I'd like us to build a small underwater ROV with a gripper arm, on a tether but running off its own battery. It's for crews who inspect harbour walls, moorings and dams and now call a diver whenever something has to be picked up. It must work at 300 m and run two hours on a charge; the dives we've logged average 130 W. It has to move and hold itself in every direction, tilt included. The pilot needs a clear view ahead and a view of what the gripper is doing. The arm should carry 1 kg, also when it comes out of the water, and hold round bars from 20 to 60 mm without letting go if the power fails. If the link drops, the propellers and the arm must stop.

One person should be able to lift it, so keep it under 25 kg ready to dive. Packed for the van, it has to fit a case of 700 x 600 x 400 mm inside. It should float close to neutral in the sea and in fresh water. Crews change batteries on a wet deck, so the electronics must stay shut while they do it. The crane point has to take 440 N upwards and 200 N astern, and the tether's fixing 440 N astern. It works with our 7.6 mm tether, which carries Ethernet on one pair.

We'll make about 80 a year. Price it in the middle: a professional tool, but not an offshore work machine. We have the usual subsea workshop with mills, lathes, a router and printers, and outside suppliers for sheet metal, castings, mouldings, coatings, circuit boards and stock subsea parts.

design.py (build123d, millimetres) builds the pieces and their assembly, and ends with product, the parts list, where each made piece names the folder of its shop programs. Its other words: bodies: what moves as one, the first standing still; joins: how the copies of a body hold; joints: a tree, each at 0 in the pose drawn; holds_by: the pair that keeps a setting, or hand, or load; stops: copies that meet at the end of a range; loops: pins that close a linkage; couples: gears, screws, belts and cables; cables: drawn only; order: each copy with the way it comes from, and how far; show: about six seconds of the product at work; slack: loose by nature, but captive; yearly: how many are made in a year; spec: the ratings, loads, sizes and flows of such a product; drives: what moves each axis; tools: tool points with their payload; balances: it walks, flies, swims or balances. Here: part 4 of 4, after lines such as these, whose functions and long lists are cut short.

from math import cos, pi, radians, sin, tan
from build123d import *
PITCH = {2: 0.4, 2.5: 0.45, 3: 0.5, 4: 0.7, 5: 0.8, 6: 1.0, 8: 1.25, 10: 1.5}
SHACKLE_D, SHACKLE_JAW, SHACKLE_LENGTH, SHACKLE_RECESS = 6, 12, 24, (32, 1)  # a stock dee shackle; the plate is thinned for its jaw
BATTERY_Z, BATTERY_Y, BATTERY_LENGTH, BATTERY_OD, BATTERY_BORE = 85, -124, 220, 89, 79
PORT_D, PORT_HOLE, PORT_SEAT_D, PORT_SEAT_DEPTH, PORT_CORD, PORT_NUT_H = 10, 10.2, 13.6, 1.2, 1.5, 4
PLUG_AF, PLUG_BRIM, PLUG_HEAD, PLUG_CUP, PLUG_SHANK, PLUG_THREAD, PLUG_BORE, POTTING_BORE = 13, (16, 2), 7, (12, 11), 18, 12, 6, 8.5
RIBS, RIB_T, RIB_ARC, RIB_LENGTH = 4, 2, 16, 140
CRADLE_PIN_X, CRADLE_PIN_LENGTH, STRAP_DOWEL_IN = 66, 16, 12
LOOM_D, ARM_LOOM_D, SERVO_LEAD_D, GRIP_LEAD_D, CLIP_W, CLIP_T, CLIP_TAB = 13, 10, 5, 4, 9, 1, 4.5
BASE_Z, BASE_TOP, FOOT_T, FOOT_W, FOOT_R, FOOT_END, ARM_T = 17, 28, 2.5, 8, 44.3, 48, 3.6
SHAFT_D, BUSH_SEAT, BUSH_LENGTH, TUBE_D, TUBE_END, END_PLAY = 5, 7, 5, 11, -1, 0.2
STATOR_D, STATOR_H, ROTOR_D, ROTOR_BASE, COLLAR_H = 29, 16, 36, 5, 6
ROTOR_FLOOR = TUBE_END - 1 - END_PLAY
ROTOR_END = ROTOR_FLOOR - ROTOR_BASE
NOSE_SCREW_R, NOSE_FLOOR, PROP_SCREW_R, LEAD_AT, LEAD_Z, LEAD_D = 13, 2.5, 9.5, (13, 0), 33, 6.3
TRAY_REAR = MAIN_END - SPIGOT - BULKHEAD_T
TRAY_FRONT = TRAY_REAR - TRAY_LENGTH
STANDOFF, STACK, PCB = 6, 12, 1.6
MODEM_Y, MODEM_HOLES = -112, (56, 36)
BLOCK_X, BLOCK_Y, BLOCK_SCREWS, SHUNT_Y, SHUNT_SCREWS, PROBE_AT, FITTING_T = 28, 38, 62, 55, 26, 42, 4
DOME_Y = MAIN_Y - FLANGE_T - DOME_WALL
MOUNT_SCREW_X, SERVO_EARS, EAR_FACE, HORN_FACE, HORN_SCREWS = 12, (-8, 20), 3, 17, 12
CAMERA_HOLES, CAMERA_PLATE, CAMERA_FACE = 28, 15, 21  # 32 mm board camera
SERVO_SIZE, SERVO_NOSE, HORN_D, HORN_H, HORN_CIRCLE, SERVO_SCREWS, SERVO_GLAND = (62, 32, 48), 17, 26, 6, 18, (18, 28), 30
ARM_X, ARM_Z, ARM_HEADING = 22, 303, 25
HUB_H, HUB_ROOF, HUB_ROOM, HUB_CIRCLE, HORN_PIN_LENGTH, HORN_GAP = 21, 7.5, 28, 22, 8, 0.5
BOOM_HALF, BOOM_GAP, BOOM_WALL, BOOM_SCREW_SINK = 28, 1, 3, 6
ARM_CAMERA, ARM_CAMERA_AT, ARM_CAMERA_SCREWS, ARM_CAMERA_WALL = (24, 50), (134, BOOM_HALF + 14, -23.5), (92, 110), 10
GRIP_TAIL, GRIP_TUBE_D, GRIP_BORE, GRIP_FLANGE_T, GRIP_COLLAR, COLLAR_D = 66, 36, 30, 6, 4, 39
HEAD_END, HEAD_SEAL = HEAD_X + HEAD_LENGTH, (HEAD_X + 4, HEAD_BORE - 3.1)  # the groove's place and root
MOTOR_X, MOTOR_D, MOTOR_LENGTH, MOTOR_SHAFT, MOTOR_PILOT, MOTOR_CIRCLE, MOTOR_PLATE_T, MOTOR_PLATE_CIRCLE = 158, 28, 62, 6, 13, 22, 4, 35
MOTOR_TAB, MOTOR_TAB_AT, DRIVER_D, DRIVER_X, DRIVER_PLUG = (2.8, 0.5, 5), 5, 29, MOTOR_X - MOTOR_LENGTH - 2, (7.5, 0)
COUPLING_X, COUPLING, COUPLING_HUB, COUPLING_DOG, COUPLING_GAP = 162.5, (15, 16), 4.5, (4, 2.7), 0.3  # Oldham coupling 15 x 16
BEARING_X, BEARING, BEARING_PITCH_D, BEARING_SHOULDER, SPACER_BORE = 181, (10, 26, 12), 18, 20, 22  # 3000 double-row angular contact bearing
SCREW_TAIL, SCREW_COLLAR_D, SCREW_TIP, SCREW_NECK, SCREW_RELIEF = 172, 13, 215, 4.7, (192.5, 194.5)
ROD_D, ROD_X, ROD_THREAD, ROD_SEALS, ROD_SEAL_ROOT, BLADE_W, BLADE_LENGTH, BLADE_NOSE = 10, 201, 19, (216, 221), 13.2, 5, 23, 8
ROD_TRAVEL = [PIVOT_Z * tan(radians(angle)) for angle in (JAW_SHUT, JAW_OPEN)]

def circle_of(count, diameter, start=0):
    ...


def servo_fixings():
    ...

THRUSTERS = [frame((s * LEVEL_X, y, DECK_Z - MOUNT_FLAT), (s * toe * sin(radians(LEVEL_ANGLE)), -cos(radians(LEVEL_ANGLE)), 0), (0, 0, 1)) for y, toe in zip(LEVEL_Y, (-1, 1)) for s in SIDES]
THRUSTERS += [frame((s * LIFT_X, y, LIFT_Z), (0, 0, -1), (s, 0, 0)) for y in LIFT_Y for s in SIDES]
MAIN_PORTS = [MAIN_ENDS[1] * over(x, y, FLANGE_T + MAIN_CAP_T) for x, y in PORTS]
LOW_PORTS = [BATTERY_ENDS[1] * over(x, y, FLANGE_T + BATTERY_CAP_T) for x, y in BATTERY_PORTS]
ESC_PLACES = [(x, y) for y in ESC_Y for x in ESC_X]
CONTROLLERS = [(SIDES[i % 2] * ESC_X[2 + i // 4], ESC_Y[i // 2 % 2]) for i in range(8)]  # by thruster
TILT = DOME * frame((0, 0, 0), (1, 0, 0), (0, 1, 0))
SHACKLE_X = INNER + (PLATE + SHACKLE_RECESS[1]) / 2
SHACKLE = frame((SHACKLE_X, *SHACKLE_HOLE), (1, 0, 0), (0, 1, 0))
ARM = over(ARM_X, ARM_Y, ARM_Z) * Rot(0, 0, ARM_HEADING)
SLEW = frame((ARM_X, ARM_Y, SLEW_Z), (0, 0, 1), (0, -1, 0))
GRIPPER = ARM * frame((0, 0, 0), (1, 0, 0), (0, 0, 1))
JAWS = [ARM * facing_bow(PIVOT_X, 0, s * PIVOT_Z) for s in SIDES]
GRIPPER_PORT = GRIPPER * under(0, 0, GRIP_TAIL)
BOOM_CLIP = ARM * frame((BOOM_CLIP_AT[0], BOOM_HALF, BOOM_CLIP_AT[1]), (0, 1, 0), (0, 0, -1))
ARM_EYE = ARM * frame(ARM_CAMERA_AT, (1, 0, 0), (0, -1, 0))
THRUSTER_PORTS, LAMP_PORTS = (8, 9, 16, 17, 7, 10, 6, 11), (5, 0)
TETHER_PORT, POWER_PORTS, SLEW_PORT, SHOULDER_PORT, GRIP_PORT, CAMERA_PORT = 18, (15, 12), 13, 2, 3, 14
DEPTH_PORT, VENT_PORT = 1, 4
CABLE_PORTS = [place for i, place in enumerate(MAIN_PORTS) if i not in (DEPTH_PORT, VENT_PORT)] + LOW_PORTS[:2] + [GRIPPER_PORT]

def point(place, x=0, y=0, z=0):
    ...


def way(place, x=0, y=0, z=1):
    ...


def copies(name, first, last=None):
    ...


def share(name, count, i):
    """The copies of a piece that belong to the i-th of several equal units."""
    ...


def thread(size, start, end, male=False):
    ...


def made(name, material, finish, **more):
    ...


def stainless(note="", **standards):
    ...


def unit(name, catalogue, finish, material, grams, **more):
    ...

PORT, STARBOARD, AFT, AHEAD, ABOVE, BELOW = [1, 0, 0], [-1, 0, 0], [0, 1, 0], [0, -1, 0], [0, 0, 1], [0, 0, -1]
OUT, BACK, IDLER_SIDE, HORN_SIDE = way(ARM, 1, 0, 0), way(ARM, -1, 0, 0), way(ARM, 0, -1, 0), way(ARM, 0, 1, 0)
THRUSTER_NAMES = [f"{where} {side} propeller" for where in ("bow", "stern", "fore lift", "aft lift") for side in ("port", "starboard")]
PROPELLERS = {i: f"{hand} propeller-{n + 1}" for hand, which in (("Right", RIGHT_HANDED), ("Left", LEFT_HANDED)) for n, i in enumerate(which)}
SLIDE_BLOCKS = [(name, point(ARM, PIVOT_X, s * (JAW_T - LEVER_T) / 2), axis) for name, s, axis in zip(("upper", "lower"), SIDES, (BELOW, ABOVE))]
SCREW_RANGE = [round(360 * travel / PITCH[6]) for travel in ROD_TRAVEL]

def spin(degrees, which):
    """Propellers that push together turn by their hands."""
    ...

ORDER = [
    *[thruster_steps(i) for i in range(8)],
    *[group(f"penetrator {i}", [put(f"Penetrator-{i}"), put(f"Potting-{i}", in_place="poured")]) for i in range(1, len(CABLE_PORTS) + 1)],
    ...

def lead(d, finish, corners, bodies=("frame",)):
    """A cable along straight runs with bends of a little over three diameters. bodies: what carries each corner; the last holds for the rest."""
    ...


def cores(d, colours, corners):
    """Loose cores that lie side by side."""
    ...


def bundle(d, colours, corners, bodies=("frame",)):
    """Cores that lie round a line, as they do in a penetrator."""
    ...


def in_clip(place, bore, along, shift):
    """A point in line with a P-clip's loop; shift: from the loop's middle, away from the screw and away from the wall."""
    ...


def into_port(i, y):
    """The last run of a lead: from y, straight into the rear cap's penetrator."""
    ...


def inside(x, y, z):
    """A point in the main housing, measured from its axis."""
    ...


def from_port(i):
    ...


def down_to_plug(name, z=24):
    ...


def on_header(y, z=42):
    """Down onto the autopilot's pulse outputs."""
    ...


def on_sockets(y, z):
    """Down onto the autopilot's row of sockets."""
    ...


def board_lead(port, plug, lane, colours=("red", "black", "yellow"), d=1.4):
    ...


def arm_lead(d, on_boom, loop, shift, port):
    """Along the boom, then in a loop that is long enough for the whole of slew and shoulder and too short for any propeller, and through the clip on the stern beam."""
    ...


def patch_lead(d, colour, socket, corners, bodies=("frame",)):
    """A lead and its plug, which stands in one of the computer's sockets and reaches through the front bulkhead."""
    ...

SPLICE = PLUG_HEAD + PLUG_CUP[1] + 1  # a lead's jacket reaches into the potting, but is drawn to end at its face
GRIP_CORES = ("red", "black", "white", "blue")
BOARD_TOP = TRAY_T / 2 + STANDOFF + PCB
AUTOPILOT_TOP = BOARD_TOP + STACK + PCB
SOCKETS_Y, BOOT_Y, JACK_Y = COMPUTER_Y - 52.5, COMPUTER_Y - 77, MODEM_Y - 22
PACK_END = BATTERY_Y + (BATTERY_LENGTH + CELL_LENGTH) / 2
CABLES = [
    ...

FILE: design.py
    *[lead(7, "black", [point(low, z=SPLICE), point(low, z=100), *into_port(port, 224)]) for low, port in zip(LOW_PORTS, POWER_PORTS)],
    # The tether is hitched to the shackle, which takes its pull; it is drawn that far and without the hitch
    lead(7.6, "yellow", [*into_port(TETHER_PORT, 196)[::-1], (4, 240, 174), (70, 300, 174), (SHACKLE_X, 269, 174), (SHACKLE_X, 269, 240), (226, 290, 266)]),
    lead(SERVO_LEAD_D, "black", [point(SLEW, SERVO_GLAND, -30, -24), point(SLEW, SERVO_GLAND, -50, -24), (-32, 272, 182), (-7, 226, 182), *into_port(SLEW_PORT, 196)]),
    arm_lead(SERVO_LEAD_D, [point(ARM, x, 0, SERVO_GLAND) for x in (-30, -62)], [(-72, 250, 334), (-52, 218, 336)], (0, 2.4), SHOULDER_PORT),
    arm_lead(GRIP_LEAD_D, [point(GRIPPER_PORT, z=SPLICE), *[point(ARM, *p) for p in ((31, 0, 0), (44, 0, 60), (28, 35, 54), (12, 33, 30.5))],
                           *[in_clip(BOOM_CLIP, 2 * GRIP_LEAD_D, y, (-GRIP_LEAD_D / 2, 0)) for y in (-18, 34)]], [(-70, 268, 331)], (2.6, -1.3), GRIP_PORT),
    arm_lead(GRIP_LEAD_D, [point(ARM_EYE, z=-ARM_CAMERA[1] - 8), point(ARM_EYE, z=-ARM_CAMERA[1] - 24),
                           *[in_clip(BOOM_CLIP, 2 * GRIP_LEAD_D, y, (GRIP_LEAD_D / 2, 0)) for y in (-74, 38)]], [(-76, 268, 326)], (-2.6, -1.3), CAMERA_PORT),
    # The gripper's cores lie in a turn behind the lid, long enough to be plugged in while it is off.
    *bundle(1.2, GRIP_CORES, [point(GRIPPER, *p) for p in [(0, 0, GRIP_TAIL - SPLICE), (0, 0, 89), (0, 11, 88), *[(x, y, 83) for x, y in circle_of(8, 24, 135)[:4]],
                                                            (11, -7, 81.5), (*DRIVER_PLUG, 81.5), (*DRIVER_PLUG, DRIVER_X - PCB)]], ("boom",)),
    *[wire for pole, colour, y in ((1, "red", 7), (-1, "black", 12.5)) for wire in (
        lead(5, colour, [*[(pole * x, PACK_END + back, BATTERY_Z + z) for x, back, z in ((8, 7, 8), (8, y, 25), (-24.5, y, 25), (-24.5, y, -23.5), (5.7, y, -26.5), (18, y + 6, -10))],
                         point(LOW_PORTS[pole < 0], z=SPLICE)]),
        lead(2.4, colour, [inside(pole * BLOCK_X, BLOCK_Y + 20, -16), inside(pole * BLOCK_X, BLOCK_Y + 20, -25), inside(pole * 2 - 10, 79, -25), inside(pole * 2 - 10, 79, 35),
                           *[(x + 2.5 * pole, y, z) for x, y, z in down_to_plug("battery", 36)]]),
        lead(1.5, colour, [*[(x + 2.5 * pole, y, z) for x, y, z in down_to_plug("5 V", 26)[::-1]], inside(pole * 2 - 12, -40, 18), inside(pole * 2 - 12, -54, 18), inside(pole * 2 - 12, -54, BOARD_TOP)]),
        lead(1.5, colour, [*[(x + 2.5 * pole, y, z) for x, y, z in down_to_plug("5 V", 33)[::-1]], inside(pole * 2 - 6, -54, 33), inside(pole * 2 - 6, -54, AUTOPILOT_TOP)]))],
    lead(5, "red", [*from_port(POWER_PORTS[0]), inside(4, 98, -31), inside(4, SHUNT_Y + 5, -31), inside(4, SHUNT_Y + 5, -14)]),
    lead(5, "red", [inside(-4, SHUNT_Y - 5, -14), inside(-4, SHUNT_Y - 5, -33), inside(BLOCK_X, BLOCK_Y + 20, -33), inside(BLOCK_X, BLOCK_Y + 20, -16)]),
    lead(5, "black", [*from_port(POWER_PORTS[1]), inside(-20, 98, -28), inside(-BLOCK_X, BLOCK_Y + 20, -35), inside(-BLOCK_X, BLOCK_Y + 20, -16)]),
    *cores(1, ("black", "yellow", "green"), [*[inside(-4, y, z) for y, z in ((SHUNT_Y + 6, -14), (SHUNT_Y + 6, -18), (79, -18), (79, 44))], *on_sockets(16, 42)]),
    *board_lead(LAMP_PORTS[0], "port lamp", (12, 22)), *board_lead(LAMP_PORTS[1], "starboard lamp", (-30, 22)), *board_lead(CAMERA_PORT, "arm camera", (0, 24), GRIP_CORES[:2], 1.2),
    *board_lead(SLEW_PORT, "slew", (-4, 29), d=1.8), *board_lead(SHOULDER_PORT, "shoulder", (6, 31), d=1.8), *board_lead(GRIP_PORT, "gripper", (22, 26), GRIP_CORES),
    *cores(1.2, ("blue", "white"), [*from_port(TETHER_PORT), inside(-8, 98, -32), inside(-8, 76, -33), inside(0, 30, -40), inside(10, MODEM_Y + 16, -34), inside(10, MODEM_Y + 16, -BOARD_TOP - 10)]),
    *cores(1.2, ("red", "green", "white", "black"), [point(MAIN_PORTS[DEPTH_PORT], z=-PLUG_SHANK), point(MAIN_PORTS[DEPTH_PORT], z=-PLUG_SHANK - 8), inside(-16, 98, 33),
                                                   inside(-16, 80, 33), inside(-16, 60, 42), *on_sockets(6, 44)]),
    *cores(1, ("black", "white", "grey", "blue", "green", "yellow", "orange"), [*down_to_plug("pulses", 39)[::-1], *on_header(12, 39)]),
    *cores(1, ("black", "red", "white", "brown"), [*down_to_plug("signals", 38)[::-1], *on_sockets(-4, 38)]),
    *cores(1, ("red", "black"), [inside(7, TRAY_REAR - 5, -PROBE_AT), inside(7, TRAY_REAR - 10, -PROBE_AT), inside(12, 79, -12), inside(12, 79, 22), *down_to_plug("aft probe", 22)]),
    *cores(1, ("red", "black"), [inside(7, TRAY_FRONT + 5, -PROBE_AT), inside(7, -120, -PROBE_AT), inside(40, -22, -24), inside(49, -20, -6), inside(49, -20, 6),
                                 inside(40, -20, 26), *down_to_plug("fore probe", 26)]),
    *cores(1.2, ("brown", "red", "orange"), [*[inside(-9, y, z) for y, z in ((DOME_Y + 17.5, 0), (DOME_Y + 24, 0), (-162, 32), (-140, 32))], *on_header(-18, 40)]),
    lead(8, "blue", [inside(-16, y, -BOARD_TOP - 7) for y in (JACK_Y, BOOT_Y)]),
    *patch_lead(4, "blue", (-18, BOARD_TOP + 7), [inside(-16, y, -BOARD_TOP - 7) for y in (BOOT_Y, BOOT_Y - 13.2)]),
    *patch_lead(3, "black", (19, BOARD_TOP + 4), [inside(18, y, -BOARD_TOP - 4) for y in (JACK_Y, BOOT_Y - 9.9)]),
    *patch_lead(2, "black", (19, BOARD_TOP + 12.2), [*from_port(CAMERA_PORT), inside(14, 98, 34), inside(14, 80, 34), inside(6, 60, 46), inside(4, -120, 46), inside(8, -144, 33), inside(8, -164, 33)]),
    *patch_lead(2, "black", (1, BOARD_TOP + 12.2), [inside(-10, DOME_Y - CAMERA_FACE - PCB, 8), inside(-10, DOME_Y - CAMERA_FACE - 10, 8), inside(-25, DOME_Y - CAMERA_FACE - 8, 8),
                                                    inside(-29, DOME_Y, 0), inside(-28, -176, 20), inside(-16, -170, 26)], ("camera", "camera", "camera", "frame")),
]

ALLOY, BLACK, ANODISED, BLUE, YELLOW = "aluminium 6061-T6", "#1c1d1f plastic", "black anodised", "#1b2848", "#ecdf3c"
THRUSTER_MOTOR = "flooded brushless outrunner motor, sensorless, 7-20 V, 390 W, 3500 rpm"
TILT_SERVO = "micro servo 5 V, 0.3 N m, spur gears and potentiometer, 180 degrees"
ARM_SERVO = "subsea servo actuator 14.8 V, 4.9 N m rated, 14.7 N m stall, absolute encoder, 300 m"
GEAR_MOTOR = "planetary gear motor 28 mm, 14.8 V, 20 W, 27:1, 0.6 N m, 240 rpm, stainless shaft, with suppression capacitors"
SCREW_BEARING = "double-row angular contact ball bearing 3000-2RS, 10 x 26 x 12, C 5.7 kN, C0 3.25 kN"
OLDHAM = "Oldham coupling 15 x 16, bores 6, 1.6 N m"
LAMP = "subsea LED lamp 1500 lm, 14.8 V 15 W, dimmable, 500 m"
PORT_THREAD = thread(PORT_D, (0, 0, PLUG_THREAD - PLUG_SHANK), (0, 0, -PLUG_SHANK), male=True)

product = {
    "name": "Underwater inspection ROV with gripper arm",
    "yearly": 80,
    "pieces": {
        **{name: spec for piece in ("Side plate", "Deck plate", "Bottom plate", "Stern beam", "Cradle", "Main strap", "Battery strap")
           for name, spec in made(piece, "HDPE", BLACK).items()},
        **made("Float", "foam", f"{YELLOW} paint"),
        **made("Float sleeve", "stainless steel 316", "stainless steel", folder="sleeve"),
        **made("Main liner", "rubber EPDM", "black rubber"), **made("Battery liner", "rubber EPDM", "black rubber"),
        **made("Ballast", "stainless steel 316", "#141518 paint"),
        **{name: spec for piece in ("Eye bridge", "Bridge backing", "Bracket backing", "Battery handle") for name, spec in made(piece, "aluminium 5052-H32", ANODISED).items()},
        **made("Lifting eye", "stainless steel 316", "#141518 paint"),
        **made("Lamp bracket", "acetal (POM)", BLACK),
        **{name: spec for piece in ("Nozzle", "Tail cone", "Stator base", "Nose cone", "Right propeller", "Left propeller")
           for name, spec in made(piece, "PC", "#121315 plastic").items()},
        **{name: spec for piece in ("Main tube", "Main flange", "Dome ring", "Rear cap", "Battery tube", "Battery flange", "Battery front cap", "Battery rear cap",
                                    "Tray", "Bulkhead", "Slew bracket", "Slew hub") for name, spec in made(piece, ALLOY, ANODISED).items()},
        **made("Penetrator", ALLOY, ANODISED, threads=[PORT_THREAD]),
        **made("Battery pad", "foam", "dark grey foam"), **made("Battery rib", "rubber EPDM", "black rubber"), **made("Pull strap", "fabric", "black fabric"),
        **made("Power board", "FR4", "green"), **made("Gripper board", "FR4", "green"),
        **made("Camera mount", "PETG", BLACK), **made("Camera cradle", "PETG", BLACK),
        **made("Yoke", "aluminium 5052-H32", f"{BLUE} anodised"), **made("Slew bush", "acetal (POM)", BLACK),
        **made("Slew key", "phosphor bronze", "bronze"), **made("Slew disc", "stainless steel 316", "stainless steel"),
        **made("Idler bush", "acetal (POM)", "white plastic"), **made("Jaw pin", "stainless steel 316", "stainless steel"),
        **made("Horn boom half", "PETG", f"{BLUE} plastic"), **made("Idler boom half", "PETG", f"{BLUE} plastic"),
        **made("Motor tube", ALLOY, "aluminium"), **made("Motor lid", ALLOY, "aluminium"),
        **made("Gripper head", "acetal (POM)", f"{BLUE} plastic"),
        **made("Motor plate", ALLOY, "aluminium"), **made("Bearing spacer", ALLOY, "aluminium"),
        **made("Lead screw", "stainless steel 316", "stainless steel", threads=[thread(6, (0, 0, SCREW_TIP), (0, 0, SCREW_RELIEF[1]), male=True)]),
        **made("Push rod", "phosphor bronze", "bronze", threads=[thread(6, (0, 0, ROD_X), (0, 0, ROD_X + ROD_THREAD))]),
        **made("Jaw carrier", "acetal (POM)", f"{YELLOW} plastic"), **made("Slide block", "acetal (POM)", BLACK),
        **made("Upper jaw", ALLOY, f"{YELLOW} paint"), **made("Lower jaw", ALLOY, f"{YELLOW} paint"),

        **stainless(", thread lock", Frame_screw="ISO7380 M5x35", Ballast_screw="ISO7380 M5x20", Float_screw="ISO7380 M4x25", Servo_screw="ISO7380 M4x40"),
        # The thrusters' screws have a nylon locking patch, since liquid thread lock crazes polycarbonate.
        # The eye and port nuts, the strap, yoke, horn, idler, hub and motor screws and the bearing nut are fitted with thread lock; the shackle's pin is moused through its eye.
        **stainless(Main_strap_screw="ISO4762 M4x50", Battery_strap_screw="ISO4762 M4x35", Cradle_pin=f"ISO2338 4x{CRADLE_PIN_LENGTH}",
                    Clip_screw="ISO7380 M4x10", Eye_nut="ISO4032 M8", Bridge_screw="ISO7380 M4x30", Bridge_nut="ISO10511 M4",
                    Lamp_bracket_screw="ISO7380 M4x20", Lamp_clamp_screw="ISO7380 M4x20", Collar_screw="ISO4026 M3x4", Nose_screw="TAPPING 2.9x9.5",
                    Propeller_screw="ISO7380 M3x6", Base_screw="TAPPING 2.9x9.5", Thruster_screw="ISO7380 M3x18", Nozzle_insert="INSERT M3x6",
                    Cap_screw="ISO7380 M3x16", Lock_screw="ISO7380 M3x8", Tray_screw="ISO7380 M3x10", Board_screw="ISO4762 M2.5x5",
                    Bulkhead_screw="ISO7380 M3x12", Camera_screw="TAPPING 2.2x6.5", Cradle_screw="ISO4762 M2x6",
                    **dict.fromkeys(("Hub_pin", "Key_pin", "Horn_pin"), f"ISO2338 4x{HORN_PIN_LENGTH}"), Yoke_screw="ISO7380 M4x10", Arm_camera_screw="ISO4762 M3x16",
                    Horn_screw="ISO7380 M3x8", Idler_screw="ISO7380 M5x25", Boom_screw="ISO4762 M4x50", Boom_nut="ISO10511 M4", Head_screw="ISO4762 M3x16",
                    Motor_screw="ISO10642 M3x8", Motor_plate_screw="ISO4762 M3x12", Hub_screw="ISO4026 M3x4", Bearing_washer="ISO7089 M6",
                    Bearing_nut="ISO4035 M6", Carrier_screw="ISO7380 M4x20", Pin_clip="DIN6799 5"),
        **{name: {"bought": f"ORING {size}", "material": "rubber NBR"} for name, size in {
            "Main O-ring": "100x3", "Main face O-ring": "95x2", "Battery O-ring": "75x3", "Battery face O-ring": "70x2",
            "Port O-ring": "10x1.5", "Head O-ring": "38.5x2", "Lid O-ring": "26.5x2", "Rod O-ring": "9.5x2"}.items()},
        **unit("Bearing outer ring", SCREW_BEARING, "steel", "bearing steel 100Cr6", 18), **unit("Bearing inner ring", SCREW_BEARING, "steel", "bearing steel 100Cr6", 10),
        **unit("Coupling hub", f"{OLDHAM}, hub", "aluminium", ALLOY, 2, threads=[thread(3, (COUPLING[0] / 2, 0, COUPLING_HUB / 2), (MOTOR_SHAFT / 2, 0, COUPLING_HUB / 2))]),
        **unit("Coupling disc", f"{OLDHAM}, disc", "black plastic", "acetal (POM)", 1),
        **unit("Rod buffer", "polyurethane washer 18 x 9.6 x 3, 95 Shore A", "#c98a2b plastic", "TPU", 0.6),
        **unit("Jaw bush", "plain bearing 6 x 8 x 10, water-lubricated polymer", "#d9cfa6 plastic", "acetal (POM)", 0.3),
        **unit("Cross dowel", "cross dowel M5, 10 x 12, A4", "stainless steel", "stainless steel 316", 5.8, threads=[thread(5, (-5, 0, 0), (5, 0, 0))]),
        **unit("Strap dowel", "cross dowel M4, 8 x 12, A4", "stainless steel", "stainless steel 316", 3.9, threads=[thread(4, (-4, 0, 0), (4, 0, 0))]),
        **unit("Large washer", "large washer ISO 7093-1 M4, A4", "stainless steel", "stainless steel 316", 0.8),
        **unit("Port nut", "bulkhead nut M10 x 1.5, 13 across flats, 4 high, anodised", ANODISED, ALLOY, 0.8, threads=[thread(PORT_D, (0, 0, 0), (0, 0, PORT_NUT_H))]),
        **{name: spec for piece, height in (("Standoff", STANDOFF), ("Stack standoff", STACK)) for name, spec in unit(
            piece, f"hexagon standoff M2.5 x {height}, male-female", "brass", "brass C360", height / 6,
            threads=[thread(2.5, (0, 0, 0), (0, 0, -5), male=True), thread(2.5, (0, 0, height), (0, 0, height - 4.5))]).items()},
        **{name: spec for piece, bore in (("Loom clip", LOOM_D), ("Beam clip", ARM_LOOM_D), ("Boom clip", 2 * GRIP_LEAD_D))
           for name, spec in unit(piece, f"P-clip {bore} mm, nylon", "black plastic", "PA6", 0.5).items()},
        **unit("Lamp", LAMP, "aluminium", ALLOY, 110), **unit("Lamp window", LAMP, "clear", "PC", 3),
        **unit("Tether shackle", "dee shackle 6 mm, A4, bow", "stainless steel", "stainless steel 316", 21,
               threads=[thread(SHACKLE_D, (0, 0, -SHACKLE_JAW / 2), (0, 0, -SHACKLE_JAW / 2 - SHACKLE_D))]),
        **unit("Shackle pin", "dee shackle 6 mm, A4, eye pin", "stainless steel", "stainless steel 316", 7,
               threads=[thread(SHACKLE_D, (0, 0, 0.5 - SHACKLE_JAW / 2), (0, 0, -SHACKLE_JAW / 2 - SHACKLE_D), male=True)]),
        **unit("Thruster stator", THRUSTER_MOTOR, "copper", "copper", 55),
        **unit("Thruster rotor", THRUSTER_MOTOR, "dark grey paint", "stainless steel 316", 62,
               threads=[thread(3, (x, y, ROTOR_END), (x, y, ROTOR_FLOOR)) for x, y in circle_of(2, 2 * PROP_SCREW_R)]),
        **unit("Shaft bush", "flanged plain bearing 5 x 7 x 5, water-lubricated polymer", "#d9cfa6 plastic", "acetal (POM)", 0.2),
        **unit("Shaft collar", "shaft collar DIN 705 A5, A4", "stainless steel", "stainless steel 316", 2.6,
               threads=[thread(3, (-5, 0, COLLAR_H / 2), (-SHAFT_D / 2, 0, COLLAR_H / 2))]),
        **unit("Potting", "marine epoxy potting compound", "black plastic", "resin", 1.2),
        **unit("Dome", "optical dome 96 x 5 with brim, 500 m", "clear", "PC", 98),
        **unit("Depth sensor", "pressure and temperature sensor 100 bar, I2C, M10", "red paint", ALLOY, 12, threads=[PORT_THREAD]),

        **unit("Vent plug", "vacuum test and pressure relief vent, M10", "red paint", ALLOY, 12, threads=[PORT_THREAD]),
        **unit("Battery", "lithium-ion battery 4S 14.8 V 18 Ah, 90 A, with protection board, thermistor and fuse", "#1f5fae plastic", "PVC", 1150),
        **unit("Computer", "single-board computer 85 x 56, 5 V 6 W", "#1d6b3a plastic", "FR4", 46),
        **unit("Autopilot board", "autopilot board with gyroscope, accelerometer, compass and 16 PWM outputs, 5 V 1 W", "#1c3f8c plastic", "FR4", 24),
        **unit("Tether board", "Ethernet tether interface board, one pair, 5 V 2 W", "#1c3f8c plastic", "FR4", 28),
        **unit("Speed controller", "brushless speed controller 30 A, 7-26 V, reversible, with three 3.5 mm bullet sockets", "#2a6fc2 plastic", "FR4", 16),
        **unit("Phase plug", "bullet plug 3.5 mm, gold-plated, 40 A, with insulating sleeve", "black plastic", "brass C360", 0.7),
        **unit("Controller pad", "self-adhesive thermal pad 0.5 thick, 3 W/mK", "grey rubber", "silicone", 1.2),
        **unit("Terminal block", "bus terminal block, 5 ways, 100 A", "black plastic", "PA6", 38),
        **unit("Power sensor", "voltage and current sensor 90 A", "#b3261e plastic", "FR4", 16),
        **unit("Leak probe", "sponge-tipped leak probe", "#d8b13a plastic", "FR4", 1),
        **unit("Cable tie", "cable tie 4 x 250", "white plastic", "PA6", 1, flexible=True),
        **unit("Camera", "low-light USB camera 1080p, 110 degree lens, 5 V 1 W", "black plastic", "FR4", 17),
        **unit("Arm camera", "subsea USB camera 1080p with LED ring 200 lm, 10-18 V 3.5 W, 300 m", ANODISED, ALLOY, 45,
               threads=[thread(3, (ARM_CAMERA_AT[1] - BOOM_HALF, 0, x - ARM_CAMERA_AT[0]), (ARM_CAMERA_AT[1] - BOOM_HALF - 8, 0, x - ARM_CAMERA_AT[0])) for x in ARM_CAMERA_SCREWS]),
        **unit("Tilt servo", TILT_SERVO, "black plastic", "ABS", 13),
        **unit("Tilt horn", TILT_SERVO, "white plastic", "PA6", 1, threads=[thread(2, (x, y, HORN_FACE), (x, y, HORN_FACE - 3)) for x, y in circle_of(2, HORN_SCREWS, 90)]),
        **unit("Arm servo", ARM_SERVO, f"{BLUE} paint", ALLOY, 225,
               threads=[thread(4, p, (p[0] - 10, *p[1:])) for p in servo_fixings()] + [thread(5, (0, 0, -SERVO_SIZE[2]), (0, 0, 10 - SERVO_SIZE[2]))]),
        **unit("Servo horn", ARM_SERVO, "stainless steel", "stainless steel 316", 30,
               threads=[thread(3, (x, y, HORN_H), (x, y, HORN_GAP)) for x, y in circle_of(4, HORN_CIRCLE, 45)]),
        **unit("Gripper motor", GEAR_MOTOR, "zinc steel", "mild steel S235", 160,
               threads=[thread(3, (x, y, MOTOR_X), (x, y, MOTOR_X - 6)) for x, y in circle_of(2, MOTOR_CIRCLE, 45)]),
        **unit("Thermal pad", "self-adhesive thermal pad 26 x 2, 3 W/mK", "grey rubber", "silicone", 2),
        **unit("Gripper motor shaft", GEAR_MOTOR, "stainless steel", "stainless steel 316", 6),
    },
    "bodies": {
        "frame": [],
        **{name: [f"Thruster rotor-{i + 1}", f"Shaft collar-{i + 1}", f"Collar screw-{i + 1}", PROPELLERS[i], *share("Propeller screw", 2, i)]
           for i, name in enumerate(THRUSTER_NAMES)},
        "camera": ["Tilt horn-1", "Camera cradle-1", "Camera-1", *copies("Cradle screw", 1, 2), *copies("Camera screw", 3, 6)],
        "shackle": ["Tether shackle-1", "Shackle pin-1"],
        "yoke": ["Yoke-1", "Slew hub-1", *copies("Hub pin", 1, 2), *copies("Yoke screw", 1, 4), "Slew disc-1", "Slew key-1", *copies("Key pin", 1, 2),
                 *copies("Servo horn", 1, 2), *copies("Horn pin", 1, 2), *copies("Horn screw", 1, 4)],
        "boom": ["Arm servo-2", "Idler bush-1", "Idler screw-1", "Horn boom half-1", "Idler boom half-1", *copies("Boom nut", 1, 7), *copies("Boom screw", 1, 6),
                 "Boom clip-1", "Clip screw-5", "Arm camera-1", *copies("Arm camera screw", 1, 2), "Motor lid-1", "Lid O-ring-1", "Port O-ring-23", "Port nut-23",
                 "Motor tube-1", "Penetrator-20", "Potting-20", "Head O-ring-1", "Gripper head-1", *copies("Head screw", 1, 4), "Gripper motor-1",
                 "Gripper board-1", "Thermal pad-1", "Motor plate-1",
                 *copies("Motor screw", 1, 2), *copies("Motor plate screw", 1, 4), "Bearing spacer-1", "Bearing outer ring-1", *copies("Rod O-ring", 1, 2),
                 "Jaw carrier-1", *copies("Carrier screw", 1, 2), *copies("Jaw pin", 1, 2), *copies("Pin clip", 1, 2)],
        "lead screw": ["Gripper motor shaft-1", *copies("Coupling hub", 1, 2), "Coupling disc-1", *copies("Hub screw", 1, 2), "Lead screw-1",
                       "Bearing inner ring-1", "Bearing washer-1", "Bearing nut-1"],
        "push rod": ["Push rod-1", "Rod buffer-1", "Jaw pin-3", "Pin clip-3"],
        "upper jaw": ["Upper jaw-1", *copies("Jaw bush", 1, 2)],
        "lower jaw": ["Lower jaw-1", *copies("Jaw bush", 3, 4)],
        "upper block": ["Slide block-1"],
        "lower block": ["Slide block-2"],
    },
    "joins": [
        *[[bush, f"Stator base-{i + 1}", "press"] for i in range(8) for bush in share("Shaft bush", 2, i)],
        *[[insert, f"Nozzle-{i + 1}", "press"] for i in range(8) for insert in share("Nozzle insert", 4, i)],
        *[[dowel, plate, "press"] for plate, first, last in (("Deck plate-1", 1, 6), ("Deck plate-2", 7, 12), ("Bottom plate-1", 13, 18), ("Stern beam-1", 19, 20))
          for dowel in copies("Cross dowel", first, last)],
        *[[dowel, f"Cradle-{i + 1}", "press"] for i in range(2) for dowel in share("Strap dowel", 4, i) + share("Cradle pin", 2, i)],
        *[[f"Cradle pin-{i + 1}", f"Deck plate-{i % 2 + 1}", "press"] for i in range(4)],
        *[[f"{pin}-{i}", seat, "press"] for pin, seat in (("Slew bush", "Slew bracket-1"), ("Hub pin", "Yoke-1"), ("Key pin", "Slew key-1"), ("Horn pin", "Yoke-1"),
                                                          ("Jaw pin", "Jaw carrier-1")) for i in (1, 2)],
        *[[bush, f"{name} jaw-1", "press"] for i, name in enumerate(("Upper", "Lower")) for bush in share("Jaw bush", 2, i)],
        *[[plug, f"Speed controller-{ESC_PLACES.index(at) + 1}", "press"] for i, at in enumerate(CONTROLLERS) for plug in share("Phase plug", 3, i)],
        *[[pad, "Tray-1", "glue"] for pad in copies("Controller pad", 1, 4)],
        *[[f"Thruster stator-{i}", f"Stator base-{i}", "glue"] for i in range(1, 9)],
        *[[f"Tail cone-{i}", f"Nozzle-{i}", "glue"] for i in range(1, 9)],
        *[[sleeve, "Float-1", "glue"] for sleeve in copies("Float sleeve", 1, 10)],
        *[[f"{kind} liner-{i}", f"{kind} tube-1", "glue"] for kind in ("Main", "Battery") for i in (1, 2)],
        *[[piece, "Battery-1", "glue"] for piece in (*copies("Battery rib", 1, RIBS), "Pull strap-1")],
        *[[pad, f"Battery flange-{i + 1}", "glue"] for i in range(2) for pad in share("Battery pad", 2, i)],
        *[[f"Potting-{i}", f"Penetrator-{i}", "glue"] for i in range(1, len(CABLE_PORTS) + 1)],
        *[[f"Lamp-{i}", f"Lamp bracket-{i}", "clamp"] for i in (1, 2)],
        *[[f"Cable tie-{i + 1}", held, "tie"] for i in range(4) for held in ("Tray-1", *share("Speed controller", 2, i))],
        ["Gripper board-1", "Gripper motor-1", "solder"], ["Thermal pad-1", "Gripper motor-1", "glue"],
        *[[f"Pin clip-{i}", f"Jaw pin-{i}", "snap"] for i in (1, 2, 3)],
    ],
    "joints": [
        *[{"name": name, "type": "hinge", "on": "frame", "moves": name, "at": point(place, z=BASE_Z), "axis": way(place)} for name, place in zip(THRUSTER_NAMES, THRUSTERS)],
        {"name": "camera tilt", "type": "hinge", "on": "frame", "moves": "camera", "at": point(TILT, z=HORN_FACE - 6), "axis": STARBOARD, "range": [-90, 90]},
        {"name": "shackle", "type": "hinge", "on": "frame", "moves": "shackle", "at": point(SHACKLE), "axis": PORT, "slack": True, "holds_by": "load"},
        {"name": "slew", "type": "hinge", "on": "frame", "moves": "yoke", "at": point(SLEW), "axis": ABOVE, "range": [10 - ARM_HEADING, 175 - ARM_HEADING]},
        {"name": "shoulder", "type": "hinge", "on": "yoke", "moves": "boom", "at": point(ARM), "axis": IDLER_SIDE, "range": [-30, 60]},
        {"name": "grip", "type": "hinge", "on": "boom", "moves": "lead screw", "at": point(GRIPPER, z=BEARING_X), "axis": BACK, "range": SCREW_RANGE},
        {"name": "push rod", "type": "slide", "on": "boom", "moves": "push rod", "at": point(GRIPPER, z=HEAD_END), "axis": OUT},
        *[{"name": name, "type": "hinge", "on": "boom", "moves": name, "at": point(place), "axis": axis}
          for name, place, axis in zip(("upper jaw", "lower jaw"), JAWS, (IDLER_SIDE, HORN_SIDE))],
        *[{"name": f"{name} block", "type": "slide", "on": f"{name} jaw", "moves": f"{name} block", "at": at, "axis": axis} for name, at, axis in SLIDE_BLOCKS],
    ],
    "stops": [{"joint": "grip", "at": SCREW_RANGE[0], "between": ["Upper jaw-1", "Lower jaw-1"]},
              {"joint": "push rod", "at": round(ROD_TRAVEL[1], 1), "between": ["Rod buffer-1", "Gripper head-1"]}],
    "couples": [{"follows": "push rod", "drive": "grip", "ratio": PITCH[6] / 360, "between": ["Push rod-1", "Lead screw-1"]}],
    "loops": [{"between": [f"{name} block", "push rod"], "at": at, "axis": IDLER_SIDE} for name, at, _ in SLIDE_BLOCKS],
    "drives": [
        *[{"joint": name, "by": [f"Thruster stator-{i + 1}", f"Thruster rotor-{i + 1}"], "rated": 0.45, "peak": 0.6, "speed": 21000} for i, name in enumerate(THRUSTER_NAMES)],
        {"joint": "camera tilt", "by": ["Tilt servo-1", "Tilt horn-1"], "rated": 0.15, "peak": 0.3, "speed": 300},
        {"joint": "slew", "by": ["Arm servo-1", "Servo horn-1"], "rated": 4.9, "peak": 14.7, "speed": 90},
        {"joint": "shoulder", "by": ["Arm servo-2", "Servo horn-2"], "rated": 4.9, "peak": 14.7, "speed": 90},
        # The gripper board's current limit holds the motor to its rated torque, which gives about 100 N at the jaws on the greased screw.
        {"joint": "grip", "by": ["Gripper motor-1", "Gripper motor shaft-1"], "rated": 0.6, "peak": 0.6, "speed": 1440},
    ],
    "tools": [{"on": "Lower jaw-1", "at": point(JAWS[1], 44, -46), "payload_kg": 1}],
    "balances": True,
    "cables": CABLES,
    "order": ORDER,
    "show": [
        {"move": {**spin(1440, range(4, 8)), "camera tilt": -60}, "seconds": 1.2},
        {"light": True, "seconds": 0.3},
        {"move": {**spin(1800, range(4)), "camera tilt": 45, "slew": 90, "shoulder": 35, "grip": SCREW_RANGE[1]}, "seconds": 1.6},
        {"move": {"shoulder": -25, "camera tilt": 0}, "seconds": 0.9},
        {"move": {"grip": SCREW_RANGE[0]}, "seconds": 1.9},
        {"move": {**spin(3600, range(8)), "slew": 0, "shoulder": 30}, "seconds": 1.4},
    ],
    "spec": {
        "grams": 18000,  # 16 kg for the vehicle, and an estimate of 2 kg for the arm
        "volts": 14.8, "watts": 130, "run_hours": 2, "ip": 68, "depth_m": 300, "use": "wet, outdoor",
        "loads": [{"on": "Lifting eye-1", "newtons": 440, "way": ABOVE}, {"on": "Lifting eye-1", "newtons": 200, "way": AFT},
                  {"on": "Tether shackle-1", "newtons": 440, "way": AFT}],
    },
}
